Hand-over after the visit to the kit packer

The customer moulds and packs science toys for a large toy manufacturer, which reopens the price every year. They want a solar powered robot kit that a child builds, plays with, takes apart and builds again. This job is its four-wheeled car. Volume is 200,000 kits a year. The aim is EUR 4.50 a kit ex works, tools apart, with no part that ties them to one source.

What it has to do:
- Children from 8 years build it by hand, without tools or screws. EN 71-1 applies.
- It runs on sunlight alone, with no battery: 2 V and 0.16 W in full sun.
- It drives at 50 mm/s or more on a level hard floor, and the child can make it run the other way.
- The solar panel can be turned 40 degrees to either side and tipped 25 degrees towards a low sun, and it stays where it is put while the car drives.
- Teachers want the drive in view, so that a child can follow the motion along the car to the wheels.
- Rug fringes stop the present toys. Keep 7 mm clear under the lowest moving part between the wheels.

Limits for the car as built: 170 mm long and 90 mm wide, leads included, and 120 g. It is used dry, indoors and out.

It must fit the customer's other builds. Their system has 4 mm holes in pairs 5.5 mm apart, with the pairs 17 mm apart, and hexagon shafts 4 mm across flats. The robot's head and its powered body are used again in those builds, so each must come off the car whole. The other builds also use quarter pieces of a large ring. The customer would like two of them on the car rather than left in the box.

Processes and suppliers are open.

---

**What 0.16 W has to move**

At the 120 g limit the car weighs 1.2 N. With a rolling resistance of 0.05, plain axles included, and 20 mm wheel radius, the driven axle needs 1.2 × 0.05 × 20 = 1.2 mN m. Friction in the drive is therefore the main load case. The others are a child's hands, which push every joint together and pull it apart, and a stalled motor with fingers near the gears.

**A powered body on a chassis of links**

The body must serve other builds, so motor and gearbox live in a closed torso, 42 mm wide. The 90 mm width allows the rails to stand outside it, 44 mm apart inside. The torso drops between them and four snap pins hold it. With the wheels outside the rails the car is 78 mm wide.

A one-piece rail would be stiffer, but would serve only this car. Each rail is instead a torso bracket and two identical links, half lapped and pinned. Small keys hook each lap to the next, so the pin isn't left to carry the bending alone.

The wheelbase is six hole pitches, 102 mm. A seventh, added ahead of the torso, would bring the length over the lead loops from about 155 to 172 mm, over the limit.

**Showing the drive, and what that costs**

The shortest drive goes to the rear axle: six meshes, all in or under the torso. Nobody would see it. I drive the front axle through five transfer shafts 17 mm apart, which makes ten meshes. If each mesh with its plain journals keeps about 84%, ten leave about 18%, where six would leave 35%. I accept the loss for the sake of the view.

The chassis gears are module 1, with 22 and 12 teeth, so that their centres fall on the 17 mm pitch. Each has a flange. The two flanges of a meshing pair face each other and keep the gears in line.

**Ratio, speed and wheel size**

A small coreless motor takes 60 mA at 2 V, or 0.12 W, and gives 0.12 mN m at 6,000 rpm. An iron-core motor cogs, and starting it can take too much of the panel's 80 mA. A worm would save stages, but loses more in one mesh than several spur pairs. I use an 8-tooth pinion on a 30-tooth face gear, then three meshes of 9 to 40: 30/8 × (40/9)³ = 329 to 1.

At 18.2 rpm a 40 mm wheel runs at only 38 mm/s. A 12-tooth gear on the front axle, driven by a 22-tooth one, raises that to 70 mm/s. The axle then has 0.12 × 329 × 12/22 × 0.18 = 3.9 mN m against the 1.2 it needs. With 1.4 times the friction the train keeps 0.84^14 = 9%, and just under 2 is left.

The front wheels carry about a third of the weight, 0.4 N. The drive needs 1.2/20 = 0.06 N of grip, which rubber gives easily.

The large gears reach 11.65 mm from their shafts, so 40 mm tyres leave 8.35 mm below them. With 36 mm tyres it would be 6.35, which is too little.

**Gears that a child can set**

Each geared shaft has a small collar. A sleeve is pushed up to it, then the gears, then a lock sleeve, so no gear is placed by eye. Journals are 3.78 mm in 4 mm holes. Where two rail pieces overlap, the journal runs in the inner one only, so a sagging rail can't pinch it.

Inside the torso the wheels run on 2 mm steel: a standard 2 × 20 dowel, and a collared output shaft 36 mm long. Its wheel is pressed on at the factory. Acetal sockets on its squared ends form the journals in the side plates.

**Aiming the panel**

The head stands on a folding neck with a swivel and two hinges. A single ball joint would need fewer pieces, but couldn't both lay the head down on the torso and lift it clear to turn. Friction holds all three axes. The swivel is a split stem that snaps under the deck, and a firm pull frees the head whole. The hinges are slotted acetal pins whose two leaves press on the eye.

**Reversing without a switch**

The head must come off whole, so the motor leads need a connection that opens by hand anyway. A reversing switch would be an extra cost on top of it. Instead, each motor lead ends in a fork that slides under a coil spring at the rear of the head. The spring is squeezed from 8 to 4.2 mm at 0.65 N/mm, which gives 2.5 N of contact force. Swapping the forks reverses the car. The leads leave the torso through slits in the deck, with a knot below to take a pull.

**The ring pieces**

Two arches, joined by two rods, are pinned to the torso and come down over the rails at the front. They carry nothing in driving.

**Plastics and steel at 200,000 a year**

At this volume nearly everything is injection moulded. ABS serves for structure, shafts and chassis gears, in its clear grade for the torso's covers. Acetal is kept for the gearbox and the neck pins. Moulding asks for draft and for walls near 1.6 mm. It can't hold a press fit on a plain 4 mm pin, so pressed pins are 3.9 mm with thin crush ribs that stand to 4.2. Tyres are compression moulded natural rubber. The output shaft is cold headed from C10C wire and nickel plated, and the contact springs are coiled from music wire. Motor, panel, foam pad, dowel and fork terminals are stock types. Soldering and crimping need tools, so the factory solders the panel's leads to the contact springs and crimps the forks on the motor's leads before the kit is packed. The 5 mm springs pass the tray's 6 mm holes on their leads.

**Building it and taking it apart**

Pin up the left rail, stand the loaded shafts in it and close with the right rail. Fill the torso from the left side plate, close it, set it between the rails and push in its pins. Add wheels and arches, snap in the head and slide the forks under the springs. For another build, the forks slide out, the head pulls off, the arches unpin and the torso pins pull out.

**Check against the brief**

- Price: not costed; pieces, moulding and packing must be added up against the EUR 4.50. Plain moulded journals, forks in place of a switch, ABS wherever it will do and stock bought parts serve it.
- Sources: the bought parts are common types; a second supplier for motor and panel is still to be confirmed.
- Hand building: met as to tools and screws, as the panel's leads come soldered to the springs and the motor's forks crimped on; the push and pull forces are to be tested with children. Building again isn't shown: crush ribs flatten, so their grip must be measured over repeated builds.
- EN 71-1: to be tested. A stalled motor gives 0.17 × 329 × 0.84^5 / 6 = 4 N at the teeth of the open gears, and 9 N if nothing is lost on the way; if that can hurt a finger, they need a clear guard.
- Supply: met on the ratings, 0.12 W of 0.16.
- Speed: 70 mm/s calculated, to be tested in sun.
- Reversing: met.
- Turning: met, 45 degrees each way, once the head is raised.
- Tipping: met towards the rear, 32 degrees with the neck folded. Towards the front it reaches only about 20 degrees, with the neck upright; to drive towards a low sun, the child turns the car round and swaps the forks. The customer has yet to say whether that will do; if not, the neck must be redrawn for 25. Turning and tipping together are to be tested.
- Holding the setting: to be tested. The hinge leaves are strained by about 2% and will relax; the friction left is to be worked out against the head's weight.
- Drive in view: met ahead of the torso; the first two transfer shafts after the gearbox lie under it.
- Clearance: met, 8.35 mm against 7.
- Length and width: met, about 155 and 78 mm against 170 and 90.
- Mass: estimated at 105 g, to be weighed.
- Dry use, indoors and out: open. Sunlight makes plain ABS brittle, so a UV-stabilised grade must be chosen, and the drive tried hot.
- Hole system: met on the rails, with 4 mm holes in pairs 5.5 mm apart every 17 mm, and on the 4 mm hexagons. The covers' pairs stand 31 mm apart and the side plates' slanted pairs 25 to 31 mm, and both must move unless the customer's builds can take that.
- Ring pieces, and head and body that come off whole: met.

The weak spot is the long drive. Dirt or tight journals eat straight into its margin, and any shade stops the car.

design.py (build123d, millimetres) builds the pieces and their assembly, and ends with product, the parts list, where each made piece names the folder of its shop programs. Its other words: bodies: what moves as one, the first standing still; joins: how the copies of a body hold; joints: a tree, each at 0 in the pose drawn; after: joints that move first; holds_by: the pair that keeps a setting, or hand, or load; stops: copies that meet at the end of a range; couples: gears, screws, belts and cables; rolls: how it runs on the floor; cables: drawn only; order: each copy with the way it comes from, and how far; show: about six seconds of the product at work; along: threaded on before the wire is fixed; yearly: how many are made in a year; spec: the ratings, loads, sizes and flows of such a product; drives: what moves each axis. Part 1 of 2:

FILE: design.py
"""Solar robot kit, built as the four-wheeled car. x runs to the rear, y across, z up."""

import math

from build123d import *


# The kit's system of holes, pins and shafts
PITCH, ROW, HOLE = 17, 5.5, 4  # along a rail, between the holes of a pair, diameter
SHAFT_AF, TIP_AF = 4, 3  # hexagons, across flats
ROD_D, RING_STEP = 4.5, 7
WALL, LEAD_IN, DRAFT = 1.6, 0.3, 1
PEG_D, PLAY = 3, 0.22  # the hidden pegs' holes; a journal's play on the diameter
GRIP, SLIP = 0.2, 0.1  # a push fit grips by crush ribs, which still spring when flattened, and is free between them; both on the diameter
RIB_R, RIB_L, RIB_RAMP = 0.3, 1.8, 0.4
BARB, BARB_L = 0.3, 1.7  # a split pin's catch behind its hole, and its length with the lead-in

# Chassis
AXLE_Z, FRONT_X, REAR_X = 20, -5 * PITCH, PITCH
RAIL_IN, RAIL_T, RAIL_H = 22, 4.5, 12.5
RAIL_Y, RAIL_OUT = RAIL_IN + RAIL_T / 2, RAIL_IN + RAIL_T
SHOULDER_Y = RAIL_IN - 0.2
LAP, LAP_GAP = 3.3, 0.1  # from a link's end hole to its end; play at the butt and at the keys
LAP_KEY = (1, 1.4, 0.7)  # length, height and depth of the keys that hook a lap together
JOURNAL_END = RAIL_Y - 0.3  # a transfer shaft runs in the inner half of a lap only
EDGE_R = 0.4
RAIL_POCKET_X, RAIL_POCKET, RAIL_RIB = -7.7, (8.7, 2.5, 1.7), 1.2
BRACKET_TOP, FORK_TOP = 30.5, 40
RELIEF_X, RELIEF_TOP = 7, 24
FORK_W, FORK_THROAT, PIN_HEAD_D = 7, 2.7, 4.6
SLEEVE_D, SLEEVE_L = 7, 10
COLLAR_AF, COLLAR_L = 7.6, 3
LOCK_RIM, LOCK_SLOT = (8.2, 1.2), (2.2, 1)  # diameter and width; length and width
SHAFT_STOP_D, SHAFT_STOP_L = 5.4, 1  # the collar that a shaft's sleeve and gears are pushed up to
LAP_PIN_L, ARCH_PIN_L, TAIL_PIN_L = 10.5, 13.5, 24.5
BULB_D, BULB_L, SLIT_W, SLIT_L, PIN_TIP_L = 4.4, 2.6, 1, 5, 0.5

# Wheels
WHEEL_Y, WHEEL_W, WHEEL_WEB = 36.5, 5, 1.2
RIM_R, RIM_WALL, DISH_R, DISC_R = 17, 1.3, 13.3, 9.3
TAB_R, TAB_ARC = 18, 42
INNER_HOLE_R, OUTER_HOLE_R, WHEEL_BOSS_D = 6.2, 12.5, 6.3
WHEEL_MOUTH = (4.6, 1)  # diameter and depth of the step in each hole
WHEEL_POCKETS = (0.8, 2.9)  # depth from the outer and from the inner face
AXLE_HOLE = (1.2, 2.5)  # diameter, depth
KEY_L, KEY_GRIP = 1.8, 0.02
TYRE_D, TYRE_CORD = 2 * AXLE_Z, 3.2
SPACER_L = WHEEL_Y - WHEEL_W / 2 - RAIL_OUT - 0.3
SPACER_NOSE_D, SPACER_CONE = 6.2, (0.55, 1.5)  # the cone clears the lap's keys

# Chassis gears, each as module, teeth, profile shift, tip radius and root radius
PALE = (1, 22, -0.35, 11.65, 9.4)
DARK = (1, 12, 0.35, 7.2, 5.1)
DRIVE = (1, 22, 0.35, 12.3, 10.1)
FLANGE_T, GEAR_HUB_D, GEAR_GAP = 1.1, 6.6, 0.2
PALE_W, PALE_FLANGE_R, PALE_WEB = 2.6, 11.4, 0.8
PALE_GROOVE, PALE_SLOTS = (7, 8), (4.7, 5.8)  # radii
DARK_STEP = PALE_W + GEAR_GAP
DARK_HUB_L = DARK_STEP + FLANGE_T
DARK_LUGS, DARK_LUG_H = (6.2, 7.2, 52, 92), 1.2  # radii and angles of the first of three, behind the flange
OUTER_PLANE, INNER_PLANE = 5.8, -0.7  # y of the pale gears' flanges, on their toothed side
DARK_BOSS = OUTER_PLANE - INNER_PLANE - FLANGE_T - DARK_STEP
SHAFT_STOP, AXLE_STOP = (SLEEVE_L - SHAFT_STOP_L + FLANGE_T - y for y in (INNER_PLANE, OUTER_PLANE))  # left of the middle

# Torso
TORSO_X, TORSO_Y, PLATE_T = 21.5, 21, 2
PLATE_IN = TORSO_Y - PLATE_T
TORSO_BOTTOM, TORSO_TOP, HORN_TOP = 30.7, 75.5, 78
HORN_X, SCALLOP_R = (13.8, 11.8), 8.3
UPPER_HOLES, MIDDLE_HOLE = ((12.6, 70), (15.3, 65.2)), (8.3, 52)
UPPER_BOSS_L, MIDDLE_BOSS_L, PLATE_BOSS_L = 3.5, 1.5, 2
FORK_Z, DECK_Z = 36.5, 65
TAB_Z, TAB_W, TAB_H = (FORK_Z, 69), 2, 5
OUTPUT_Z, SOCKET_D, SOCKET_BORE, SOCKET_END = 42, 5.5, 3.6, 25.5
FLOOR_Z, SUMP_X, SUMP_Z, DRIVE_SLOT = 32.4, 5, 29.6, 21
POSTS, POST_BOSS_L = ((-17.2, 59.5), (16, 46)), 4
LEAD_D, LEAD_X, LEAD_Y = 1, 20.2, {-1: -6.8, 1: -3.8}  # where the motor's leads pass the deck

# Covers
COVER_Y, COVER_D, COVER_WALL, COVER_BOTTOM = 20.3, 3, 1.3, 30
COVER_HOLE_Y, COVER_HOLE_Z, COVER_BOSS = 15.5, (46, 46 + ROW), 0.5
TOP_NOTCH, BOTTOM_NOTCH = (11, 8), (5, 3.8, 35)  # half widths at mouth and floor; the floor's height

# Arches
ARCH_OUT, ARCH_IN, ARCH_HOLE_R, ARCH_T = 54, 42.5, 50.5, 5
ARCH_Y = TORSO_Y + 0.1 + ARCH_T / 2
ARCH_LAP, ARCH_LEAN = 3.5, 29  # degrees
ARCH_HOLES, ARCH_RODS = (-36, -15, 0, 15, 36), (0, 36)  # degrees from the arch's middle
ARCH_GAPS, ARCH_GAP_STEP, ARCH_GAP_DEPTH = 11, 7.5, 1.8
ARCH_PIN_DEPTH = 4.5  # in the side plate

# Gearbox, 329 : 1
MOTOR_PINION = (0.6, 8, 0.25, 3.12, 1.65)
PINION = (0.5, 9, 0.35, 2.85, 1.65)
WHEEL = (0.5, 40, -0.35, 10.48, 9.25)  # long teeth keep the mesh when the load takes up the journals' play
FACE_TEETH, FACE_R, FACE_TIPS = 30, (8.8, 9.3, 9.8), (2.05, 1.95, 1.85)  # the tooth's sections; its tip in each, from the motor's axis
FACE_ROOT, FACE_BACK = 3.25, 4.2  # from the motor's axis
WHEEL_W_FINE, STEP_L, FINE_HUB_D, WEB_RECESS = 1.8, 4.7, 4.3, 0.6
LAND_D, LAND_H = 3.6, 0.2  # the plain ring that takes the next piece's thrust
STEEL_D, STEEL_CHAMFER, OUTPUT_SHAFT_L, GEAR_SHAFT_L = 2, 0.2, 36, 20
END_PLAY, FINE_PLAY = 0.2, 0.15
THRUST_PLAY, FACE_PLAY = 0.05, 0.25  # behind the face gear, where its mesh pushes it; before it, where a boss stops it short of wedging
CENTRES, CENTRES_ANGLE = PINION[0] * (PINION[1] + WHEEL[1]) / 2, 150
GEAR_X = CENTRES * math.cos(math.radians(CENTRES_ANGLE))
GEAR_Z = OUTPUT_Z + CENTRES * math.sin(math.radians(CENTRES_ANGLE))
GEAR_BOSS_Y, GREEN_Y = -16, (-9, -6.3)
SOCKET_IN = END_PLAY + LAND_H - GREEN_Y[0]

# Output shaft: the maker presses its wheel on, up to the collar; the builder pushes the rest on by hand
OUTPUT_COLLAR_D, OUTPUT_COLLAR_L, OUTPUT_COLLAR_Y = 3.2, 0.9, GREEN_Y[0] + STEP_L + END_PLAY
SQUARE_AF, SQUARE_L = 1.5, 5  # at both ends, within the wire's round
KNURL_GRIP, KNURL_L = 0.04, 6  # of the wheel on the wire; the knurl's crests stand 0.1 over the wire
OUTPUT_WHEEL_Y = OUTPUT_COLLAR_Y + OUTPUT_COLLAR_L - WEB_RECESS
OUTPUT_HUB_D, DRIVE_SEAT_Y, OUTPUT_HUB_END = 5.4, 3.8, SOCKET_IN - 0.4
SOCKET_FLANGE_Y, SOCKET_FLANGE_T, SOCKET_HUB_D = PLATE_IN - PLATE_BOSS_L - END_PLAY, 1.1, 3.8

# Motor, a coreless 716
MOTOR_D, MOTOR_L, MOTOR_SHAFT_D, MOTOR_SHAFT_L = 7, 16.5, 1, 5
PINION_GRIP = 0.01  # of its bore, between the crush ribs
PINION_L, PINION_FLOOR = 3.7, 0.8  # the shaft bottoms in it, which leaves 1 mm to the motor's front stop
MOTOR_Y, MOTOR_ANGLE = -14.2, 17
MOTOR_FACE = 12.8  # from the gear shaft
PINION_END = MOTOR_FACE - MOTOR_SHAFT_L - PINION_FLOOR
MOTOR_STOP_T, MOTOR_PLAY, MOTOR_NIP = 1, 0.1, 0.04  # a stop at each end, and the play there; the frame's finger presses the motor down
CRADLE_RIBS = (MOTOR_FACE + 3.5, MOTOR_FACE + MOTOR_L - 4)

# Neck
NECK_Z, NECK_W, NECK_WEB, NECK_DISC = 71.3, 16, 3, (15, 2.2)
LUG_T, LUG_R = 3, 3.7
TILT_X, TILT_Z = 13.5, 74.3
STEM_D, STEM_L, STEM_SLIT_W = 5, 9.5, 1.2  # the swivel's bore, and the slit between the stem's legs
STEM_PAD, STEM_PAD_L, STEM_ROOT = 0.1, 1.8, 0.5  # by how much the bore bends each leg; the legs' root under the deck
NECK_L, NECK_ANGLE = math.hypot(TILT_X, TILT_Z - NECK_Z), math.degrees(math.atan2(TILT_Z - NECK_Z, TILT_X))
STOP_PIN_D, STOP_PIN_R, STOP_PIN_L = 3, 5.6, 1.8  # ends the swivel before the leads wind up
LEAF_L = 10  # of the neck pins' spring leaves
SWIVEL_RANGE, NECK_RANGE, TILT_RANGE = 45, 53, 32

# Head
HEAD_Y, HEAD_FRONT, HEAD_REAR = 21, -30.5, 19.5
HEAD_TOP, HEAD_EDGE = 91.8, 90.2
SKIRT = ((HEAD_FRONT, HEAD_EDGE), (-29.5, 88.6), (-16, 86.3), (-12.5, HORN_TOP), (-9, HORN_TOP), (-7, 79.5), (-4, 78), (4, 78), (7, 81), (13, 81.5), (HEAD_REAR, HEAD_EDGE))
BROW_X, BROW_RIBS = -25, (4.2, 14.2)
PANEL, PANEL_X, TRAY_Z = (40, 33, 2.6), -3.5, 90.5
PAD, PAD_X, PAD_T = 24, -7.5, 0.4
SOLDER_X, SOLDER_Y, SOLDER_HOLE = 10, 12, 6
BASE_Y, BASE_FRONT, BASE_BOTTOM, BASE_RIM = 19.2, -12, 78.3, 85.6
BASE_KNEE = ((11, BASE_BOTTOM), (21, 80.4), (25.5, BASE_RIM))
EYE_Y, EYE_Z, EYE_FRONT = 9, 82.6, -22.5
EYE_D, EYE_RING_L, EYE_BARREL_D = 12.6, 4.5, 11.6
EAR_Z, EAR_D, EAR_H, EAR_DISC_D = 81.2, 14.5, 5.5, 8.7
EAR_PEG_L, EAR_HOLE_L, EYE_HOLE_L = 6, 5.4, 4.4

# Terminals
TERMINAL_X, BARREL_D, BARREL_Y = 24, 8, (9, 15.2)
WINDOW_Y, WINDOW_FRONT = 19.9, 21.1  # the window runs from the barrel to a ring, and is open to the rear
CAP_D, CAP_Y, CAP_L, CAP_DOME, CAP_SLOT = 8.4, 21.3, 4.4, 2, (1.2, 1.6)
CAP_SPIGOT_D, CAP_STEM_D, CAP_CATCH_Y, CAP_LEG_L, CAP_SLIT_W = 5.5, 3.5, 12, 9.4, 0.9
TONGUE_T, TONGUE_W, TONGUE_SLOT, TERMINAL_L, TERMINAL_ANGLE = 0.5, 6, 3.7, 12.5, 20
SPRING_D, SPRING_WIRE, SPRING_COILS, SPRING_FREE = 5, 0.4, 4, 8
SPRING_L = WINDOW_Y - BARREL_Y[1] - TONGUE_T

UP, DOWN = (Align.CENTER, Align.CENTER, Align.MIN), (Align.CENTER, Align.CENTER, Align.MAX)
SIDES = (-1, 1)


def polar(radius, angle):
    return radius * math.cos(math.radians(angle)), radius * math.sin(math.radians(angle))


def outline(*points):
    return Face(Wire.make_polygon(points))


def symmetric(*half):
    """An outline that is given by its right half, from the bottom up."""
    return outline(*half, *[(-x, y) for x, y in reversed(half)])


def sector(inner, outer, start, end):
    middle = (start + end) / 2
    with BuildSketch() as ring:
        with BuildLine():
            ThreePointArc(polar(outer, start), polar(outer, middle), polar(outer, end))
            Line(polar(outer, end), polar(inner, end))
            ThreePointArc(polar(inner, end), polar(inner, middle), polar(inner, start))
            Line(polar(inner, start), polar(outer, start))
        make_face()
    return ring.face()


def hexagon(across_flats):
    with BuildSketch() as section:
        RegularPolygon(across_flats / 2, 6, major_radius=False)
    return section.face()


def turned(*points):
    """A solid of revolution about z from (radius, z) points."""
    return Solid.revolve(Plane.XZ * outline(*points), 360, Axis.Z)


def drafted(section, start, height, angle=DRAFT):
    """A prism that rises or hangs from z = start, and narrows on its way; with a negative angle it widens."""
    prism = Solid.extrude(section, (0, 0, height))
    walls = [face for face in prism.faces() if abs(face.normal_at().Z) < 0.5]
    return Pos(0, 0, start) * prism.draft(walls, Plane.XY, angle * math.copysign(1, height))


def bore(diameter, bottom, top, plain=None):
    """The room of a hole with a lead-in at each end, but for the end at z = plain: a floor, a catch, or a mouth in the mould's parting."""
    r = diameter / 2
    lower = [(r, bottom)] if bottom == plain else [(r + LEAD_IN, bottom), (r, bottom + LEAD_IN)]
    upper = [(r, top)] if top == plain else [(r, top - LEAD_IN), (r + LEAD_IN, top)]
    return turned((0, bottom), *lower, *upper, (0, top))


def peg(diameter, length):
    r = diameter / 2
    return turned((0, 0), (r, 0), (r, length - 2 * LEAD_IN), (r - LEAD_IN, length), (0, length))


def ribs(hole, start, end):
    """Four sharp crush ribs for a pin along z, with a ramp at each end."""
    core, crest = (hole - SLIP) / 2 - 0.05, (hole + GRIP) / 2
    with BuildPart() as four:
        with BuildSketch(Plane.XY.offset(start)):
            RegularPolygon(crest + 0.02, 4)
        extrude(amount=end - start)
        add(turned((0, start), (core, start), (crest, start + RIB_RAMP), (crest, end - RIB_RAMP), (core, end), (0, end)), mode=Mode.INTERSECT)
    return four.part


def ribbed_peg(hole, length, ribbed):
    """A peg on z = 0 whose ribs run up from its root, so that it draws out of the mould endwise."""
    with BuildPart() as pin:
        add(ribs(hole, -RIB_RAMP, ribbed + RIB_RAMP))
        split(bisect_by=Plane.XY)
        add(peg(hole - SLIP, length))
    return pin.part


def leg_pads(diameter, profile):
    """What stands out along x on the two legs of a split pin, from (radius, z) points. It is narrow, and passes a round hole when the legs close."""
    (_, start), (_, end) = profile[0], profile[-1]
    with BuildPart() as pads:
        with BuildSketch(Plane.XY.offset(start)):
            SlotOverall(2 * max(r for r, _ in profile) + 0.02, diameter - 0.1)
        extrude(amount=end - start)
        add(turned((0, start), *profile, (0, end)), mode=Mode.INTERSECT)
    return pads.part


def barbed_stem(hole, seat, legs, slit, back=0):
    """A split pin on z = 0 that snaps behind a hole which ends at z = seat. With back, the barbs slope by so much, and a firm pull frees them."""
    r, crest, end = (hole - SLIP) / 2, hole / 2 + BARB, seat + BARB_L
    with BuildPart() as stem:
        add(peg(hole - SLIP, end))
        add(leg_pads(hole - SLIP, ((r - 0.05, seat), (crest, seat + back), (crest, seat + back + 0.25), (r - LEAD_IN - 0.05, end))))
        with Locations((0, 0, end)):
            Box(slit, 2 * hole, legs, align=DOWN, mode=Mode.SUBTRACT)
    return stem.part


def pips(width, count, length=RIB_L):
    """Round crush ribs along z, centred on z = 0, for the wall of a hole that takes something of this width."""
    pip = turned((0, -length / 2 - 2 * RIB_RAMP), (RIB_R, -length / 2), (RIB_R, length / 2), (0, length / 2 + 2 * RIB_RAMP))
    return [Rot(0, 0, 360 * k / count) * Pos(0, (width - GRIP) / 2 + RIB_R) * pip for k in range(count)]


def gripping_bore(section, width, reach):
    """The room of a hole that reaches both ways from z = 0, with three crush ribs there."""
    with BuildPart() as room:
        extrude(section, reach, both=True)
        add(pips(width, 3), mode=Mode.SUBTRACT)
    return room.part


def hex_bore(across_flats, reach):
    return gripping_bore(hexagon(across_flats + SLIP), across_flats, reach)


def half_tooth(gear, radius):
    """Half the angle that a 20 degree involute tooth takes up at a radius, after backlash."""
    module, count, shift = gear[:3]
    pressure = math.radians(20)
    rolled = math.acos(min(1, module * count / 2 * math.cos(pressure) / radius))
    thickness = math.pi / 2 + 2 * shift * math.tan(pressure) - 0.1
    return math.degrees(thickness / count + math.tan(pressure) - pressure - math.tan(rolled) + rolled)


def teeth(gear):
    """The outline of a spur gear with one tooth on +x."""
    module, count, _, tip, root = gear
    foot = max(root, module * count / 2 * math.cos(math.radians(20)))
    radii = (foot, (foot + tip) / 2, tip)
    edges = []
    for k in range(count):
        at = 360 * k / count
        rising, falling = ([polar(r, at + side * half_tooth(gear, r)) for r in radii] for side in SIDES)
        floor = [polar(root, at + half_tooth(gear, foot)), polar(root, at + 360 / count - half_tooth(gear, foot))]
        edges += [Edge.make_three_point_arc(*rising), Edge.make_line(rising[2], falling[2]), Edge.make_three_point_arc(*falling[::-1])]
        if foot > root + 0.05:
            edges += [Edge.make_line(falling[0], floor[0]), Edge.make_line(*floor), Edge.make_line(floor[1], polar(foot, at + 360 / count - half_tooth(gear, foot)))]
        else:
            edges.append(Edge.make_line(falling[0], polar(foot, at + 360 / count - half_tooth(gear, foot))))
    return Face(Wire(edges))


def meshed(angle, driver, follower, toward):
    """The angle of a gear that meshes with one at the given angle, and lies in the direction toward from it."""
    return toward + 180 + 180 / follower[1] - (angle - toward) * driver[1] / follower[1]


# ---------------------------------------------------------------- chassis

LINK_LAPS = (Location((-PITCH, 0, 0), (0, 0, 180)), Location((PITCH, 0, 0), (180, 0, 0)))
BRACKET_LAPS = (Location((-PITCH, ROW / 2, 0), (0, 0, 180)), Location((PITCH, ROW / 2, 0)))


def lap_keys():
    """At the corners of a lap's tip, which points along +x. They hook into the other lap and carry the rail's bending"""
    with BuildPart() as keys:
        with BuildSketch():
            RectangleRounded(2 * LAP, RAIL_H, 2 * EDGE_R)
            with Locations((LAP - LAP_KEY[0], 0)):
                Rectangle(LAP, 2 * RAIL_H, align=(Align.MIN, Align.CENTER), mode=Mode.INTERSECT)
            Rectangle(4 * LAP, RAIL_H - 2 * LAP_KEY[1], mode=Mode.SUBTRACT)
        extrude(amount=LAP_KEY[2])
    return keys.part


def lap_notches():
    """The room for the other lap's keys, at this one's root"""
    with BuildPart() as notches:
        with Locations(*[(LAP_KEY[0] / 2 - LAP, side * (RAIL_H - LAP_KEY[1]) / 2) for side in SIDES]):
            Box(LAP_KEY[0] + 2 * LAP_GAP, LAP_KEY[1] + 2 * LAP_GAP, LAP_KEY[2] + LAP_GAP, align=DOWN)
    return notches.part


def make_rail_link():
    """Three pairs of holes, a hooked half lap at each end, and a ribbed pocket in both faces."""
    length, half = 2 * (PITCH + LAP), RAIL_T / 2
    step = 2 * LAP + LAP_GAP
    with BuildPart() as link:
        for side in SIDES:
            with BuildSketch(mode=Mode.PRIVATE) as plan:
                with Locations((side * step / 2, 0)):
                    RectangleRounded(length - step, RAIL_H, 2 * EDGE_R)
            add(drafted(plan.face(), 0, side * half))
        fillet(link.edges().group_by(Axis.Z)[0] + link.edges().group_by(Axis.Z)[-1], EDGE_R)
        for side in SIDES:
            with BuildSketch(Plane.XY.offset(side * half)):
                with Locations((RAIL_POCKET_X, 0)), GridLocations(0, RAIL_POCKET[1] + RAIL_RIB, 1, 3):
                    Rectangle(*RAIL_POCKET[:2])
            extrude(amount=-side * RAIL_POCKET[2], taper=DRAFT, mode=Mode.SUBTRACT)
            with BuildSketch(Plane.XY.offset(side * half)):
                with Locations((RAIL_POCKET_X, 0)):
                    Rectangle(RAIL_POCKET[0], 3 * RAIL_POCKET[1] + 2 * RAIL_RIB)
            extrude(amount=-side * 0.5, mode=Mode.SUBTRACT)
        for x, bottom, top in ((-PITCH, -half, 0), (0, -half, half), (PITCH, 0, half)):
            with Locations((x, -ROW / 2), (x, ROW / 2)):
                add(bore(HOLE, bottom, top, plain=0), mode=Mode.SUBTRACT)
        with Locations(*LINK_LAPS):
            add(lap_keys())
            add(lap_notches(), mode=Mode.SUBTRACT)
    return link.part


def make_torso_bracket():
    """Two forks bear on the torso's side plate, and are pinned to it. y = 0 is the height of the axles, +z the outer face."""
    half, thick, end, lap = RAIL_T / 2, RAIL_Y - TORSO_Y, PITCH + LAP, PITCH - LAP - LAP_GAP
    bottom, lap_top = (ROW - RAIL_H) / 2, (ROW + RAIL_H) / 2 + LAP_GAP
    top, fork, eye, relief = (z - AXLE_Z for z in (BRACKET_TOP, FORK_TOP, FORK_Z, RELIEF_TOP))
    near, far = PITCH - FORK_W / 2, PITCH + FORK_W / 2
    forks = ((end, lap_top), (far, lap_top + 2), (far, fork - 0.6), (far - 0.6, fork), (near + 0.6, fork), (near, fork - 0.6), (near, top + 1), (near - 1, top))
    with BuildPart() as bracket:
        extrude(symmetric((end - EDGE_R, bottom), (end, bottom + EDGE_R), *forks), -half, dir=(0, 0, 1), taper=DRAFT)
        extrude(symmetric((RELIEF_X, bottom), (RELIEF_X, relief), (lap, relief), (lap, lap_top), *forks), half, taper=DRAFT)
        # the forks are thicker than the rail
        with BuildSketch(Plane.XY.offset(-half)):
            with Locations(*[(side * PITCH, (lap_top + fork) / 2) for side in SIDES]):
                RectangleRounded(2 * LAP - 0.1, fork - lap_top - 0.2, 0.8)
        extrude(amount=half - thick)
        # coring on the inner face
        with BuildSketch(Plane.XY.offset(-thick)):
            with Locations(*[(side * PITCH, lap_top + 2.6) for side in SIDES]):
                Rectangle(4, 2.8)
            with Locations(*[(side * (lap + 2.2) / 2, (relief + top) / 2) for side in SIDES]):
                Rectangle(lap - 4.6, top - relief - 2.6)
        extrude(amount=thick + half - 2, taper=DRAFT, mode=Mode.SUBTRACT)
        with BuildSketch():
            with Locations(*[(side * PITCH, eye) for side in SIDES]):
                Circle((HOLE - SLIP - KEY_GRIP) / 2)
                add(symmetric((FORK_THROAT / 2, 0), (FORK_THROAT / 2, 2.2), (HOLE / 2, fork - eye + 0.1)))
        extrude(amount=-thick, mode=Mode.SUBTRACT)
        # room for the pins' heads, open above so that they can be prised out
        with BuildSketch():
            with Locations(*[(side * PITCH, eye) for side in SIDES]):
                Circle((PIN_HEAD_D + SLIP) / 2)
                Rectangle(PIN_HEAD_D + SLIP, HOLE, align=(Align.CENTER, Align.MIN))
        extrude(amount=half, mode=Mode.SUBTRACT)
        with Locations((0, 0), (0, ROW)):
            add(bore(HOLE, -half, half), mode=Mode.SUBTRACT)
        with Locations(*[(side * x, y) for side in SIDES for x, y in ((PITCH, 0), (PITCH, ROW), (PITCH - ROW, 0))]):
            add(bore(HOLE, -half, 0, plain=0), mode=Mode.SUBTRACT)
        with Locations(*BRACKET_LAPS):
            add(lap_keys())
            add(lap_notches(), mode=Mode.SUBTRACT)
        # the upper keys run into the forks
        with Locations(*[(side * (end - LAP_KEY[0] / 2), lap_top) for side in SIDES]):
            Box(LAP_KEY[0], 2 * LAP_KEY[1], LAP_KEY[2], align=UP)
    return bracket.part


def hex_tip(length):
    """A hexagon end along +z with a lead-in."""
    with BuildPart() as tip:
        extrude(hexagon(TIP_AF), length)
        chamfer(tip.edges().group_by(Axis.Z)[-1], LEAD_IN)
    return tip.part


def hex_shaft(stop, journal_end, end):
    """A ringed rod on +z as far as the collar at z = stop, then a hexagon for the sleeves and gears."""
    with BuildPart() as shaft:
        Cylinder((HOLE - PLAY) / 2, journal_end, align=UP)
        with Locations((0, 0, journal_end)):
            add(hex_tip(end - journal_end))
        mirror(about=Plane.XY)
        with BuildPart() as seat:
            extrude(Pos(0, 0, stop) * hexagon(SHAFT_AF), -stop - SHOULDER_Y)
            chamfer(seat.edges().group_by(Axis.Z)[0], 0.1)
        add(turned((0, stop), (SHAFT_STOP_D / 2, stop), (SHAFT_STOP_D / 2, stop + SHAFT_STOP_L), *rings(stop + SHAFT_STOP_L, SHOULDER_Y), (0, SHOULDER_Y)))
    return shaft.part


def make_transfer_shaft():
    return hex_shaft(SHAFT_STOP, JOURNAL_END, RAIL_OUT - 0.2)


def wheel_key(diameter, across_flats):
    """The journal's end with two flats, which centres and drives a wheel"""
    with BuildSketch() as key:
        Circle(diameter / 2)
        Rectangle(2 * diameter, across_flats, mode=Mode.INTERSECT)
    return key.face()


def make_axle():
    end = WHEEL_Y + WHEEL_W / 2 - 0.3
    with BuildPart() as axle:
        add(hex_shaft(AXLE_STOP, WHEEL_Y - WHEEL_W / 2, end))
        extrude(wheel_key(HOLE - PLAY, TIP_AF), WHEEL_Y - WHEEL_W / 2 + KEY_L, both=True)
        with Locations((0, 0, end), (0, 0, -end)):
            Cylinder(AXLE_HOLE[0] / 2, 2 * AXLE_HOLE[1], mode=Mode.SUBTRACT)
    return axle.part


def make_sleeve():
    """Goes on first, over the shaft's collar, and gives the gears their place."""
    with BuildPart() as sleeve:
        with BuildSketch():
            Circle(SLEEVE_D / 2)
        extrude(amount=COLLAR_L - SLEEVE_L, taper=DRAFT / 2)
        extrude(hexagon(COLLAR_AF), COLLAR_L, taper=DRAFT)
        add(hex_bore(SHAFT_AF, SLEEVE_L), mode=Mode.SUBTRACT)
        with Locations((0, 0, COLLAR_L - SHAFT_STOP_L)):
            Cone(SHAFT_STOP_D / 2 + SLIP, SHAFT_STOP_D / 2 + 2 * SLIP, SHAFT_STOP_L, align=UP, mode=Mode.SUBTRACT)
            Cone(SHAFT_AF / 2 - 0.2, SHAFT_AF / 2 + LEAD_IN, 0.5, align=DOWN, mode=Mode.SUBTRACT)
    return sleeve.part


def lock_slot():
    with BuildPart() as slot:
        with Locations((0, SHAFT_AF / 2 + SLIP / 2)):
            Box(LOCK_SLOT[0], SLEEVE_D, LOCK_SLOT[1], align=(Align.CENTER, Align.MIN, Align.CENTER))
    return slot.part


def make_lock_sleeve():
    """Goes on last, grips the hexagon and keeps the gears against the sleeve."""
    r, rim, nose = SLEEVE_D / 2, COLLAR_L - LOCK_RIM[1], COLLAR_L - SLEEVE_L
    with BuildPart() as sleeve:
        add(turned((0, nose), (r - 0.08, nose), (r, rim), (LOCK_RIM[0] / 2, rim), (LOCK_RIM[0] / 2, COLLAR_L - 0.3), (LOCK_RIM[0] / 2 - 0.3, COLLAR_L), (0, COLLAR_L)))
        add(Rot(0, 0, 180) * hex_bore(SHAFT_AF, SLEEVE_L), mode=Mode.SUBTRACT)
        add(lock_slot(), mode=Mode.SUBTRACT)
        with Locations((0, 0, nose)):
            Cone(SHAFT_AF / 2 + 0.4, SHAFT_AF / 2 - 0.2, 0.6, align=UP, mode=Mode.SUBTRACT)
    return sleeve.part


def make_wheel_spacer():
    """Lies loose on the axle. Its nose reaches into the rail's half lap, and keeps the rails from spreading."""
    nose, end = SPACER_NOSE_D / 2, SPACER_L + RAIL_T / 2
    with BuildPart() as spacer:
        with BuildSketch():
            Circle(SLEEVE_D / 2)
        extrude(amount=SPACER_L, taper=DRAFT / 2)
        add(turned((0, SPACER_L), (nose, SPACER_L), (nose, end - SPACER_CONE[1]), (nose - SPACER_CONE[0], end), (0, end)))
        add(turned((0, 0), (HOLE / 2 + LEAD_IN, 0), (HOLE / 2 + 0.1, 0.2), (HOLE / 2, end), (0, end)), mode=Mode.SUBTRACT)
    return spacer.part


def make_pale_gear():
    """Flange on +z, teeth and hub on -z."""
    with BuildPart() as gear:
        Cylinder(PALE_FLANGE_R, FLANGE_T, align=UP)
        extrude(teeth(PALE), -PALE_W)
        with BuildSketch(Plane.XY.offset(-PALE_WEB)):
            Circle(PALE_GROOVE[1])
            Circle(GEAR_HUB_D / 2, mode=Mode.SUBTRACT)
        extrude(amount=-PALE_W, mode=Mode.SUBTRACT)
        with BuildSketch(Plane.XY.offset(FLANGE_T)):
            Circle(PALE_GROOVE[1] - 0.1)
            Circle(PALE_GROOVE[0] - 0.1, mode=Mode.SUBTRACT)
            with PolarLocations(0, 4):
                add(sector(*PALE_SLOTS, 12, 78))
        extrude(amount=0.1 - FLANGE_T, mode=Mode.SUBTRACT)
        add(hex_bore(SHAFT_AF, PALE_W), mode=Mode.SUBTRACT)
        with Locations((0, 0, FLANGE_T)):
            Cone(SHAFT_AF / 2 - 0.2, SHAFT_AF / 2 + 0.4, 0.6, align=DOWN, mode=Mode.SUBTRACT)
    return gear.part


def make_dark_gear():
    """Flange on -z; the teeth run out in a cone, which clears the pale gear's flange."""
    hub, clear = GEAR_HUB_D / 2, PITCH - PALE_FLANGE_R - 0.4
    with BuildPart() as gear:
        extrude(teeth(DARK), DARK_HUB_L)
        add(turned((0, 0), (DARK[3] + 0.8, 0), (DARK[3] + 0.8, 1), (clear, DARK_STEP - 0.1), (hub, DARK_STEP + 0.5), (hub, DARK_HUB_L), (0, DARK_HUB_L)), mode=Mode.INTERSECT)
        Cylinder(DARK[3] + 0.15, FLANGE_T, align=DOWN)
        Cylinder(hub, DARK_BOSS, align=DOWN)
        with BuildSketch(Plane.XY.offset(-FLANGE_T)), PolarLocations(0, 3):
            add(sector(*DARK_LUGS))
        extrude(amount=-DARK_LUG_H)
        add(hex_bore(SHAFT_AF, DARK_HUB_L), mode=Mode.SUBTRACT)
        with Locations((0, 0, DARK_HUB_L)):
            Cone(SHAFT_AF / 2 - 0.2, SHAFT_AF / 2 + 0.4, 0.6, align=DOWN, mode=Mode.SUBTRACT)
    return gear.part


def rim_tabs(side):
    """The angles of the three tabs that keep the tyre on one face; those of the other face stand between them."""
    return [60 + 30 * side + 120 * k for k in range(3)]


def make_wheel():
    half, web, lip = WHEEL_W / 2, WHEEL_WEB / 2, RIM_R - RIM_WALL
    with BuildPart() as wheel:
        dish = ((DISC_R - 0.05, half), (DISC_R, web), (DISH_R, web), (DISH_R + 0.1, web + 0.4), (lip, half - 0.6), (lip + 0.05, half))
        add(turned((0, half), *dish, (RIM_R - 0.05, half), (RIM_R, 0), (RIM_R - 0.05, -half), *[(r, -z) for r, z in reversed(dish)], (0, -half)))
        for side in SIDES:
            tab = ((RIM_R - 0.5, 0), (RIM_R, 0), (RIM_R + 0.04, TYRE_CORD / 2), (TAB_R, TYRE_CORD / 2), (TAB_R, half), (RIM_R - 0.5, half))
            for angle in rim_tabs(side):
                revolve(Rot(0, 0, angle - TAB_ARC / 2) * (Plane.XZ * outline(*[(r, side * z) for r, z in tab])), Axis.Z, TAB_ARC)
            with BuildSketch(Plane.XY.offset(side * half)):
                with PolarLocations(0, 4, 45):
                    add(outline((DISH_R - 0.5, -0.4), (lip - 0.1, -1.3), (lip - 0.1, 1.3), (DISH_R - 0.5, 0.4)))
            extrude(amount=side * (web - half), mode=Mode.SUBTRACT)
        with BuildSketch():
            with PolarLocations(OUTER_HOLE_R, 4):
                Circle(WHEEL_BOSS_D / 2 + 0.15)
                Rectangle(WHEEL_BOSS_D + 1.2, 3.4)
        extrude(amount=half, both=True, taper=3 * DRAFT)
        with BuildSketch(mode=Mode.PRIVATE) as pockets:
            Circle(DISC_R - 1.2)
            with PolarLocations(0, 3, 90):
                add(outline((0, 0), (WHEEL_BOSS_D / 2, -2.3), (DISC_R, -4.9), (DISC_R, 4.9), (WHEEL_BOSS_D / 2, 2.3)), mode=Mode.SUBTRACT)
            Circle(WHEEL_BOSS_D / 2 + 0.1, mode=Mode.SUBTRACT)
        extrude(Pos(0, 0, half) * pockets.sketch, -WHEEL_POCKETS[0], mode=Mode.SUBTRACT)
        extrude(Pos(0, 0, -half) * pockets.sketch, WHEEL_POCKETS[1], mode=Mode.SUBTRACT)
        mouth, step = WHEEL_MOUTH[0] / 2, half - WHEEL_MOUTH[1]
        stepped = ((HOLE / 2, step - LEAD_IN), (mouth, step), (mouth, half), (0, half))
        for radius, count, start in ((OUTER_HOLE_R, 4, 0), (INNER_HOLE_R, 3, 90)):
            with PolarLocations(radius, count, start):
                add(turned(*stepped, *[(r, -z) for r, z in reversed(stepped)]), mode=Mode.SUBTRACT)
        add(hex_bore(TIP_AF, half), mode=Mode.SUBTRACT)
        extrude(Pos(0, 0, -half) * wheel_key(HOLE - PLAY - KEY_GRIP, TIP_AF + SLIP), KEY_L, mode=Mode.SUBTRACT)
        with Locations((0, 0, half)):
            Cylinder(HOLE / 2, 0.8, align=DOWN, mode=Mode.SUBTRACT)
        with Locations((0, 0, -half)):
            Cone(HOLE / 2, TIP_AF / 2, 0.5, align=UP, mode=Mode.SUBTRACT)
    return wheel.part


def make_tyre():
    with BuildPart() as tyre:
        Torus((TYRE_D - TYRE_CORD) / 2, TYRE_CORD / 2)
    return tyre.part


# ---------------------------------------------------------------- arches, rods and pins

def make_arch():
    """A quarter of the kit's big ring, symmetric about +y: pockets on +z, inner teeth on -z, a half lap at each end."""
    half, band = ARCH_T / 2, ARCH_HOLE_R - 2.1
    web = math.degrees((HOLE / 2 + 1) / ARCH_HOLE_R)
    with BuildPart() as arch:
        for side in SIDES:
            add(drafted(sector(ARCH_IN, ARCH_OUT, 45 - side * ARCH_LAP, 135 - side * ARCH_LAP), 0, side * half))
        for level in (0, -1):
            fillet(arch.edges().group_by(Axis.Z)[level].filter_by(GeomType.CIRCLE).sort_by(SortBy.RADIUS)[-1], EDGE_R)
        for start, end in zip(ARCH_HOLES, ARCH_HOLES[1:]):
            add(drafted(sector(band, ARCH_OUT - 1.2, 90 + start + web, 90 + end - web), half, 1.4 - ARCH_T), mode=Mode.SUBTRACT)
        extrude(Pos(0, 0, half) * sector(band, ARCH_OUT - 1.2, 46.4 - ARCH_LAP, 90 + ARCH_HOLES[0] - web), -1.4, mode=Mode.SUBTRACT)
        extrude(Pos(0, 0, half) * sector(ARCH_IN + 1, band - 1.1, 46.4 - ARCH_LAP, 133.6 - ARCH_LAP), -0.8, mode=Mode.SUBTRACT)
        with BuildSketch():
            with PolarLocations(ARCH_IN, ARCH_GAPS, 90 - ARCH_GAP_STEP * (ARCH_GAPS - 1) / 2, ARCH_GAP_STEP * ARCH_GAPS):
                add(outline((-0.5, -2), (ARCH_GAP_DEPTH, -0.9), (ARCH_GAP_DEPTH, 0.9), (-0.5, 2)))
        extrude(amount=-half, mode=Mode.SUBTRACT)
        with Locations(*[polar(ARCH_HOLE_R, 90 + angle) for angle in ARCH_HOLES]):
            add(bore(HOLE, -half, half), mode=Mode.SUBTRACT)
        # the peg and the holes by which four arches join into a ring
        with Locations(Location(polar(ARCH_HOLE_R - 1, 45)) * Rot(180, 0, 0)):
            add(ribbed_peg(PEG_D, half, RIB_L))
        with Locations(polar(ARCH_HOLE_R - 1, 135)):
            add(bore(PEG_D, -half, 0, plain=0), mode=Mode.SUBTRACT)
        with BuildSketch():
            with Locations(polar(ARCH_IN + 2.9, 135)):
                RegularPolygon(1.6, 3, rotation=-45)
        extrude(amount=-half, mode=Mode.SUBTRACT)
    return arch.part


def rings(start, end):
    """The (radius, z) points of a round rod's body with its shallow rings."""
    r, count = ROD_D / 2, round((end - start) / RING_STEP)
    marks = [start + (end - start) * k / count for k in range(1, count)]
    return [(r, start), *[p for z in marks for p in ((r, z - 0.3), (r - 0.15, z), (r, z + 0.3))], (r, end)]


def make_arch_rod():
    shoulder, land = ARCH_Y - ARCH_T / 2, ARCH_Y + ARCH_T / 2 - 1.3
    r = (HOLE - SLIP) / 2
    with BuildPart() as rod:
        add(turned((0, -land), (r - 0.2, -land), (r, 0.2 - land), (r, -shoulder), *rings(-shoulder, shoulder), (r, shoulder), (r, land - 0.2), (r - 0.2, land), (0, land)))
        with Locations(Rot(0, 0, 0), Rot(180, 0, 0)):
            add(ribs(HOLE, shoulder + LEAD_IN, land - LEAD_IN))
            add(Pos(0, 0, land) * hex_tip(1.2))
    return rod.part


def make_torso_pin():
    """Passes through a fork and the side plate, and snaps into the countersink of the plate's boss, from which it pulls out for the next build. z = 0 is the underside of its head."""
    seat = RAIL_Y - PLATE_IN + PLATE_BOSS_L - LEAD_IN
    with BuildPart() as pin:
        Cylinder(PIN_HEAD_D / 2, RAIL_T / 2 - 0.1, align=DOWN)
        chamfer(pin.edges().group_by(Axis.Z)[0], 0.2)
        add(barbed_stem(HOLE, seat, seat + BARB_L - 0.3, STEM_SLIT_W, back=BARB + SLIP))
    return pin.part


def split_pin(length, body, *grips):
    """A hexagon tip at z = 0, a ribbed land up to the body's shoulder, and a split bulb for the kit's other builds."""
    r, bulb, neck = (HOLE - SLIP) / 2, BULB_D / 2, length - BULB_L
    land = ((0, PIN_TIP_L), (r - 0.1, PIN_TIP_L), (r, PIN_TIP_L + 0.1), (r, body[0][1]))
    with BuildPart() as pin:
        add(turned(*land, *body, (r - 0.1, body[-1][1] + 0.3), (r - 0.1, neck), (bulb, neck + 0.4), (bulb, length - 0.8), (bulb - 0.5, length), (0, length)))
        for start, end in grips:
            add(ribs(HOLE, start, end))
        with Locations(Location((0, 0, PIN_TIP_L), (180, 0, 0))):
            add(hex_tip(PIN_TIP_L))
        with Locations((0, 0, length)):
            Box(SLIT_W, 2 * BULB_D, SLIT_L, align=DOWN, mode=Mode.SUBTRACT)
    return pin.part


def make_lap_pin():
    return split_pin(LAP_PIN_L, rings(RAIL_T, RAIL_T + 2), (PIN_TIP_L + 0.1, RAIL_T))


def make_arch_pin():
    shoulder = ARCH_PIN_DEPTH + ARCH_Y + ARCH_T / 2 - TORSO_Y
    return split_pin(ARCH_PIN_L, rings(shoulder, shoulder + 0.7), (1, ARCH_PIN_DEPTH - 0.7), (ARCH_PIN_DEPTH + 0.7, shoulder - 1.6))


def make_tail_pin():
    shoulder = COVER_BOSS + COVER_D
    return split_pin(TAIL_PIN_L, rings(shoulder, TAIL_PIN_L - 7), (PIN_TIP_L + 0.1, shoulder))


# ---------------------------------------------------------------- torso

def side_plate(hand):
    """y is the height over the floor, z = 0 the inner face, +z outward. hand: 1 left, -1 right."""
    holes = {depth: [(side * x, y) for side in SIDES for x, y in places] for depth, places in ((UPPER_BOSS_L, UPPER_HOLES), (MIDDLE_BOSS_L, [MIDDLE_HOLE]), (PLATE_BOSS_L, [(PITCH, FORK_Z)]))}
    with BuildPart() as plate:
        with BuildSketch():
            add(symmetric((TORSO_X, TORSO_BOTTOM), (TORSO_X, TORSO_TOP - 0.6), (TORSO_X - 0.6, TORSO_TOP), (HORN_X[0], TORSO_TOP), (HORN_X[1], HORN_TOP)))
            with Locations((0, EAR_Z)):
                Circle(SCALLOP_R, mode=Mode.SUBTRACT)
        extrude(amount=PLATE_T)
        fillet(plate.edges().group_by(Axis.Z)[-1], EDGE_R)
        with BuildSketch():
            for side in SIDES:
                (x0, y0), (x1, y1) = UPPER_HOLES
                SlotCenterPoint((side * (x0 + x1) / 2, (y0 + y1) / 2), (side * x0, y0), HOLE + 3)
        extrude(amount=-UPPER_BOSS_L, taper=DRAFT)
        for depth in (MIDDLE_BOSS_L, PLATE_BOSS_L):
            with Locations(*holes[depth]):
                Cylinder(HOLE / 2 + 1.25, depth, align=DOWN)
        with Locations((0, OUTPUT_Z)):
            Cylinder(SOCKET_D / 2 + 1.4, PLATE_BOSS_L, align=DOWN)
            add(bore(SOCKET_D + PLAY, -PLATE_BOSS_L, PLATE_T), mode=Mode.SUBTRACT)
        # tabs for the covers
        with BuildSketch():
            with Locations(*[(side * (TORSO_X + 0.6), z) for side in SIDES for z in TAB_Z]):
                RectangleRounded(2 * COVER_D - 1, TAB_H, EDGE_R)
        extrude(amount=-TAB_W)
        # sockets for the gear frame's posts
        with BuildSketch():
            with Locations(*[(hand * x, z) for x, z in POSTS]):
                Circle(PEG_D / 2 + WALL)
        extrude(amount=-POST_BOSS_L, taper=DRAFT)
        with Locations(*[(hand * x, z) for x, z in POSTS]):
            Cylinder(PEG_D / 2, POST_BOSS_L, align=DOWN, mode=Mode.SUBTRACT)
        for depth, places in holes.items():
            with Locations(*places):
                add(bore(HOLE, -depth, PLATE_T), mode=Mode.SUBTRACT)
    return plate.part


def make_right_side_plate():
    return side_plate(-1)


def make_left_side_plate():
    """With the gear shaft's boss and the motor's cradle."""
    axis, boss = PLATE_IN + MOTOR_Y, PLATE_IN + GEAR_BOSS_Y
    cradle = Plane(origin=(GEAR_X, GEAR_Z, 0), x_dir=(*polar(1, MOTOR_ANGLE), 0), z_dir=(0, 0, -1))
    jaw = (MOTOR_D + SLIP) / 2
    with BuildPart() as plate:
        add(side_plate(1))
        with BuildSketch(cradle):
            Circle(STEEL_D / 2 + 1.2)
        extrude(amount=boss, taper=DRAFT)
        with BuildSketch(cradle):
            with Locations(*[(along, 0) for along in CRADLE_RIBS]):
                Rectangle(1.5, MOTOR_D + 4)
        extrude(amount=axis + MOTOR_D / 3, taper=DRAFT)
        with BuildSketch(cradle * Plane.YZ.offset(MOTOR_FACE).location):
            with Locations((0, axis + SLIP / 2)):
                Circle(jaw)
                Rectangle(2 * jaw, MOTOR_D, align=(Align.CENTER, Align.MIN))
        extrude(amount=MOTOR_L, mode=Mode.SUBTRACT)
        with Locations(*[cradle.location * Pos(along, 0, axis) for along in CRADLE_RIBS]):
            add(pips(MOTOR_D, 2, 2))
        with BuildSketch(cradle):
            with Locations(*[(MOTOR_FACE + (MOTOR_L + side * (MOTOR_L + 2 * MOTOR_PLAY + MOTOR_STOP_T)) / 2, 0) for side in SIDES]):
                Rectangle(MOTOR_STOP_T, 5)
        extrude(amount=axis - 2, taper=DRAFT)
        with Locations(cradle.location):
            add(bore(STEEL_D + SLIP, 0, boss, plain=0), mode=Mode.SUBTRACT)
    return plate.part


def neck_hole():
    return Plane(origin=(0, DECK_Z - STEM_L, 0), z_dir=(0, 1, 0)) * bore(STEM_D, 0, STEM_L, plain=0)


def swivel_slot():
    """The arc in the deck that the neck base's stop pin runs in."""
    with BuildPart() as slot:
        with BuildSketch():
            reach = SWIVEL_RANGE - math.degrees(0.15 / STOP_PIN_R)
            SlotArc(Edge.make_circle(STOP_PIN_R, start_angle=180 - reach, end_angle=180 + reach), STOP_PIN_D + 0.3)
        extrude(amount=WALL + 0.3)
    return Plane(origin=(0, DECK_Z - WALL - 0.3, 0), x_dir=(1, 0, 0), z_dir=(0, 1, 0)) * slot.part


def lead_slits():
    """A slit for each motor lead, which the rear cover closes; the lead's knot can't pass it."""
    with BuildPart() as slits:
        with BuildSketch():
            for y in LEAD_Y.values():
                SlotCenterPoint((TORSO_X, y), (LEAD_X - 0.5, y), LEAD_D + 0.3)
        extrude(amount=WALL + 0.6)
    return Plane(origin=(0, DECK_Z - WALL - 0.3, 0), x_dir=(1, 0, 0), z_dir=(0, 1, 0)) * slits.part


def make_gear_frame():
    """Deck, floor and middle wall between the side plates. y is the height over the floor, +z points to the left plate."""
    end, post = TORSO_X - 0.1, PLATE_IN - POST_BOSS_L
    finger = polar(sum(CRADLE_RIBS) / 2, MOTOR_ANGLE)
    with BuildPart() as frame:
        # middle wall
        with BuildSketch():
            add(symmetric((SUMP_X, SUMP_Z + 0.5), (SUMP_X + 5, FLOOR_Z + 0.5), (TORSO_X - 1.5, FLOOR_Z + 0.5), (TORSO_X - 1.5, DECK_Z - 0.5)))
        extrude(amount=WALL / 2, both=True)
        with BuildSketch():
            with Locations((0, DECK_Z - WALL / 2)):
                Rectangle(2 * end, WALL)
            # the floor dips under the gearbox's wheels
            underside = ((SUMP_X, SUMP_Z), (SUMP_X + 5, FLOOR_Z), (end, FLOOR_Z))
            add(symmetric(*underside, *[(x, z + WALL - 0.1) for x, z in reversed(underside)]))
        extrude(amount=PLATE_IN, both=True, taper=DRAFT / 2)
        # room for the plates' bosses and the covers' tabs at the deck's and the floor's corners
        with Locations(*[(side * end, DECK_Z, way * PLATE_IN) for side in SIDES for way in SIDES]):
            Box(2 * (end - UPPER_HOLES[0][0] + 2), 2 * WALL + 1, 2 * UPPER_BOSS_L + 0.4, mode=Mode.SUBTRACT)
        with Locations(*[(side * end, FLOOR_Z, way * PLATE_IN) for side in SIDES for way in SIDES]):
            Box(2 * (end - PITCH + 3.5), 2 * WALL + 1, 2 * PLATE_BOSS_L + 0.6, mode=Mode.SUBTRACT)
        # the drive gear's way through the floor
        with Locations((0, FLOOR_Z, FLANGE_T + 0.5 - OUTER_PLANE)):
            Box(DRIVE_SLOT, 2 * (FLOOR_Z - SUMP_Z) + 1, PLATE_IN, align=DOWN, mode=Mode.SUBTRACT)
        with Locations(Plane(origin=(0, DECK_Z - STEM_L, 0), z_dir=(0, 1, 0))):
            Cylinder(STEM_D / 2 + 1.3, STEM_L - 0.5, align=UP)
        # a window under the swivel's bore, which the neck's barbs spring into
        with Locations((0, DECK_Z - STEM_L)):
            Box(STEM_D + 2, BARB_L + 0.6, 2 * WALL, align=(Align.CENTER, Align.MAX, Align.CENTER), mode=Mode.SUBTRACT)
        add(neck_hole(), mode=Mode.SUBTRACT)
        add(swivel_slot(), mode=Mode.SUBTRACT)
        add(lead_slits(), mode=Mode.SUBTRACT)
        with BuildSketch():
            with Locations(*POSTS):
                Circle(PEG_D / 2 + 0.6)
        extrude(amount=post, both=True, taper=DRAFT)
        for way in SIDES:
            with Locations(*[Location((x, z, way * post), (90 - 90 * way, 0, 0)) for x, z in POSTS]):
                add(ribbed_peg(PEG_D, POST_BOSS_L - 0.6, 2))
        # a finger whose crush ridge presses the motor into its cradle
        with BuildSketch():
            with Locations(Location((GEAR_X + finger[0], GEAR_Z + finger[1]), MOTOR_ANGLE)):
                Rectangle(1.5, 5)
        extrude(amount=-MOTOR_Y - MOTOR_D / 2 + MOTOR_NIP - 0.5, taper=DRAFT)
        extrude(frame.faces(Select.LAST).sort_by(Axis.Z)[-1], 0.5, taper=42)
        thrust = -GREEN_Y[1] - STEP_L - THRUST_PLAY
        with Locations((GEAR_X, GEAR_Z, thrust)):
            seat = thrust + GEAR_SHAFT_L - PLATE_IN + 2 * END_PLAY
            Cylinder(STEEL_D / 2 + 1, seat + 1.1, align=DOWN)
            add(bore(STEEL_D + SLIP, -seat, 0, plain=-seat), mode=Mode.SUBTRACT)
        with Locations((0, OUTPUT_Z)):
            add(bore(OUTPUT_HUB_D + 0.8, -WALL / 2, WALL / 2), mode=Mode.SUBTRACT)
    return frame.part


def make_cover():
    """A clear tray with the kit's holes. y is the height over the floor, z = 0 the rim, +z outward."""
    def shape(inset):
        y = COVER_Y - inset
        return symmetric((BOTTOM_NOTCH[1] + inset, BOTTOM_NOTCH[2] + inset), (BOTTOM_NOTCH[0] + inset, COVER_BOTTOM + inset), (y - 0.8, COVER_BOTTOM + inset), (y, COVER_BOTTOM + inset + 0.8),
                         (y, TORSO_TOP - inset - 0.8), (y - 0.8, TORSO_TOP - inset), (TOP_NOTCH[0] + inset, TORSO_TOP - inset), (TOP_NOTCH[1] + inset, DECK_Z - inset))

    windows = [(side * (PLATE_IN - TAB_W / 2), z) for side in SIDES for z in TAB_Z]
    pairs = [(side * COVER_HOLE_Y, z) for side in SIDES for z in COVER_HOLE_Z]
    with BuildPart() as cover:
        extrude(shape(0), COVER_D, taper=DRAFT)
        chamfer(cover.edges().group_by(Axis.Z)[-1], 0.5)
        extrude(shape(COVER_WALL), COVER_D - COVER_WALL, mode=Mode.SUBTRACT)
        with BuildSketch():
            with Locations(*windows):
                Rectangle(TAB_W + 2.4, TAB_H + 2.4)
        extrude(amount=COVER_D - 1)
        with BuildSketch(Plane.XY.offset(-COVER_BOSS)):
            with Locations(*[(side * COVER_HOLE_Y, sum(COVER_HOLE_Z) / 2) for side in SIDES]):
                SlotCenterToCenter(ROW, HOLE + 2.6, rotation=90)
            with Locations((0, COVER_HOLE_Z[1])):
                Circle(HOLE / 2 + 1.6)
        extrude(amount=COVER_D)
        with BuildPart(mode=Mode.PRIVATE) as window:
            Box(TAB_W + GRIP, TAB_H + SLIP, COVER_D, align=UP)
            add(pips(TAB_H, 2, 1.6), mode=Mode.SUBTRACT)
        with Locations(*windows):
            add(window.part, mode=Mode.SUBTRACT)
        with Locations(*pairs, (0, COVER_HOLE_Z[1])):
            add(bore(HOLE, -COVER_BOSS, COVER_D), mode=Mode.SUBTRACT)
    return cover.part

def make_drive_socket():
    """Journal of the output shaft, and the plug for the other builds' cranks. The shaft's square bottoms in it. z = 0 is the middle of the torso."""
    r, hub, back, floor = SOCKET_D / 2, SOCKET_HUB_D / 2, SOCKET_FLANGE_Y - SOCKET_FLANGE_T, OUTPUT_SHAFT_L / 2
    square = floor - SQUARE_L + 0.5
    with BuildPart() as socket:
        add(turned((0, SOCKET_IN), (hub, SOCKET_IN), (hub + 0.1, back), (r + 1, back), (r + 1, SOCKET_FLANGE_Y), (r + 0.03, SOCKET_FLANGE_Y), (r - 0.07, SOCKET_END - 0.2), (r - 0.25, SOCKET_END), (0, SOCKET_END)))
        add(turned((0, PLATE_IN), (SOCKET_BORE / 2 - 0.1, PLATE_IN), (SOCKET_BORE / 2, SOCKET_END), (0, SOCKET_END)), mode=Mode.SUBTRACT)
        # the shaft's seat
        seat = (STEEL_D + SLIP / 2) / 2
        add(turned((0, SOCKET_IN), (seat + LEAD_IN, SOCKET_IN), (seat + 0.07, SOCKET_IN + LEAD_IN), (seat, square - 0.3), (SQUARE_AF / 2, square), (0, square)), mode=Mode.SUBTRACT)
        with BuildPart(mode=Mode.SUBTRACT):
            extrude(Pos(0, 0, floor) * wire_square(SLIP / 2, KEY_GRIP), square - floor - 0.5)
            with Locations((0, 0, floor)):
                add(pips(SQUARE_AF, 4), mode=Mode.SUBTRACT)
    return socket.part


# ---------------------------------------------------------------- gearbox

def make_motor():
    """Coreless motor 716; its face is z = 0."""
    with BuildPart() as motor:
        Cylinder(MOTOR_D / 2, MOTOR_L, align=DOWN)
        chamfer(motor.edges().filter_by(GeomType.CIRCLE), LEAD_IN)
        Cylinder(MOTOR_SHAFT_D / 2 + 0.03, MOTOR_L - 2, align=DOWN, mode=Mode.SUBTRACT)
    return motor.part


def make_motor_rotor():
    with BuildPart() as rotor:
        with Locations((0, 0, MOTOR_SHAFT_L)):
            Cylinder(MOTOR_SHAFT_D / 2, MOTOR_SHAFT_L + MOTOR_L - 2.1, align=DOWN)
    return rotor.part


def make_pinion():
    """Its bore is blind, so that the motor's shaft bottoms in it. z = 0 faces the motor."""
    depth = PINION_L - PINION_FLOOR
    with BuildPart() as pinion:
        extrude(teeth(MOTOR_PINION), PINION_L)
        with BuildPart(mode=Mode.SUBTRACT):
            add(bore(MOTOR_SHAFT_D - PINION_GRIP, 0, depth, plain=depth))
            with Locations((0, 0, depth)):
                add(pips(MOTOR_SHAFT_D, 3, 2 * RIB_L), mode=Mode.SUBTRACT)
    return pinion.part


def face_tooth(radius, crest):
    """The face gear's tooth at one radius: the rack that rolls with the pinion there."""
    rolling = radius * MOTOR_PINION[1] / FACE_TEETH
    slope = math.tan(math.acos(MOTOR_PINION[0] * FACE_TEETH / 2 * math.cos(math.radians(20)) / radius))
    half = math.pi * radius / FACE_TEETH - rolling * math.radians(half_tooth(MOTOR_PINION, rolling)) - 0.04
    foot = FACE_ROOT + 0.1
    root, tip = (half + slope * (depth - rolling) for depth in (foot, crest))
    return outline((radius, -root, -foot), (radius, root, -foot), (radius, tip, -crest), (radius, -tip, -crest))


def make_face_gear():
    """z = 0 is the motor's axis when the hub meets the side plate's boss; the pinion of the next stage is on the back."""
    end, hub = GREEN_Y[1] - LAND_H - THRUST_PLAY - MOTOR_Y - FACE_PLAY, MOTOR_Y - GEAR_BOSS_Y
    with BuildPart() as gear:
        with Locations((0, 0, -FACE_BACK)):
            Cylinder(FACE_R[-1] + 0.05, FACE_BACK - FACE_ROOT, align=UP)
        with PolarLocations(0, FACE_TEETH):
            add(Solid.make_loft([face_tooth(*section).outer_wire() for section in zip(FACE_R, FACE_TIPS)]))
        extrude(Pos(0, 0, -FACE_BACK) * teeth(PINION), FACE_BACK - end)
        with BuildSketch(Plane.XY.offset(-FACE_ROOT)):
            Circle(FINE_HUB_D / 2)
        extrude(amount=FACE_ROOT + hub, taper=DRAFT)
        add(bore(STEEL_D + FINE_PLAY, -end, hub, plain=-end), mode=Mode.SUBTRACT)
    return gear.part


def fine_wheel():
    """The gate lies in the web's recess, where nothing runs."""
    with BuildPart() as wheel:
        extrude(teeth(WHEEL), -WHEEL_W_FINE)
        Cylinder(WHEEL[4] - 1.25, WEB_RECESS, align=DOWN, mode=Mode.SUBTRACT)
    return wheel.part


def make_green_gear():
    with BuildPart() as gear:
        add(fine_wheel())
        with Locations((0, 0, LAND_H)):
            Cylinder(LAND_D / 2, LAND_H + WEB_RECESS, align=DOWN)
        extrude(Pos(0, 0, -WHEEL_W_FINE) * teeth(PINION), WHEEL_W_FINE - STEP_L)
        add(bore(STEEL_D + FINE_PLAY, -STEP_L, LAND_H, plain=-STEP_L), mode=Mode.SUBTRACT)
    return gear.part


def make_output_wheel():
    """Its hub passes the frame's middle wall, and ends in the kit's hexagon for the drive gear."""
    shoulder, end = OUTPUT_WHEEL_Y - DRIVE_SEAT_Y, OUTPUT_WHEEL_Y - OUTPUT_HUB_END
    with BuildPart() as gear:
        add(fine_wheel())
        with BuildSketch(Plane.XY.offset(-WHEEL_W_FINE)):
            Circle(OUTPUT_HUB_D / 2)
        extrude(amount=shoulder + WHEEL_W_FINE, taper=DRAFT / 2)
        extrude(Pos(0, 0, shoulder) * hexagon(SHAFT_AF), end - shoulder)
        chamfer(gear.edges().group_by(Axis.Z)[0], LEAD_IN)
        add(bore(STEEL_D - KNURL_GRIP, end, -WEB_RECESS, plain=end), mode=Mode.SUBTRACT)
    return gear.part


def make_drive_gear():
    """Reaches through the torso's floor to the first pale gear; z = 0 is that gear's flange. The output wheel's shoulder and the right socket's flange keep it in line."""
    front, seat = OUTER_PLANE - DRIVE_SEAT_Y, OUTER_PLANE - OUTPUT_HUB_END
    back = OUTER_PLANE - SOCKET_FLANGE_Y + SOCKET_FLANGE_T + END_PLAY
    with BuildPart() as gear:
        extrude(Pos(0, 0, -GEAR_GAP) * teeth(DRIVE), GEAR_GAP - PALE_W)
        with BuildSketch(Plane.XY.offset(-GEAR_GAP)):
            Circle(DRIVE[3] - 3.8)
        extrude(amount=-1, mode=Mode.SUBTRACT)
        with BuildSketch(Plane.XY.offset(-GEAR_GAP - 1)):
            Circle(SLEEVE_D / 2)
        extrude(amount=front + GEAR_GAP + 1, taper=DRAFT)
        with BuildSketch(Plane.XY.offset(-PALE_W)):
            Circle(SLEEVE_D / 2)
        extrude(amount=back + PALE_W, taper=DRAFT / 2)
        add(Pos(0, 0, -GEAR_GAP) * hex_bore(SHAFT_AF, SLEEVE_L), mode=Mode.SUBTRACT)
        add(turned((0, back), (SOCKET_HUB_D / 2 + 0.6, back), (SOCKET_HUB_D / 2 + 0.5, seat), (0, seat)), mode=Mode.SUBTRACT)
        with Locations((0, 0, front)):
            Cone(SHAFT_AF / 2 - 0.2, SHAFT_AF / 2 + LEAD_IN, 0.5, align=DOWN, mode=Mode.SUBTRACT)
    return gear.part


def steel_shaft(length):
    with BuildPart() as shaft:
        Cylinder(STEEL_D / 2, length, align=UP)
        chamfer(shaft.edges().filter_by(GeomType.CIRCLE), STEEL_CHAMFER)
    return shaft.part


def make_gear_shaft():
    return steel_shaft(GEAR_SHAFT_L)


def wire_square(play=0, grip=0):
    """The output shaft's end; with play on the flats and grip on the corners, its hole."""
    with BuildSketch() as square:
        Rectangle(SQUARE_AF + play, SQUARE_AF + play)
        Circle((STEEL_D - grip) / 2, mode=Mode.INTERSECT)
    return square.face()


def make_output_shaft():
    """z = 0 is the right end. Left of the collar the wire stays smooth, for the loose green gear."""
    with BuildPart() as shaft:
        add(steel_shaft(OUTPUT_SHAFT_L))
        with Locations((0, 0, OUTPUT_SHAFT_L / 2 - OUTPUT_COLLAR_Y)):
            Cylinder(OUTPUT_COLLAR_D / 2, OUTPUT_COLLAR_L, align=DOWN)
        with BuildSketch(Plane.XY, Plane.XY.offset(OUTPUT_SHAFT_L - SQUARE_L)):
            Circle(STEEL_D)
            Rectangle(SQUARE_AF, SQUARE_AF, mode=Mode.SUBTRACT)
        extrude(amount=SQUARE_L, mode=Mode.SUBTRACT)
    return shaft.part
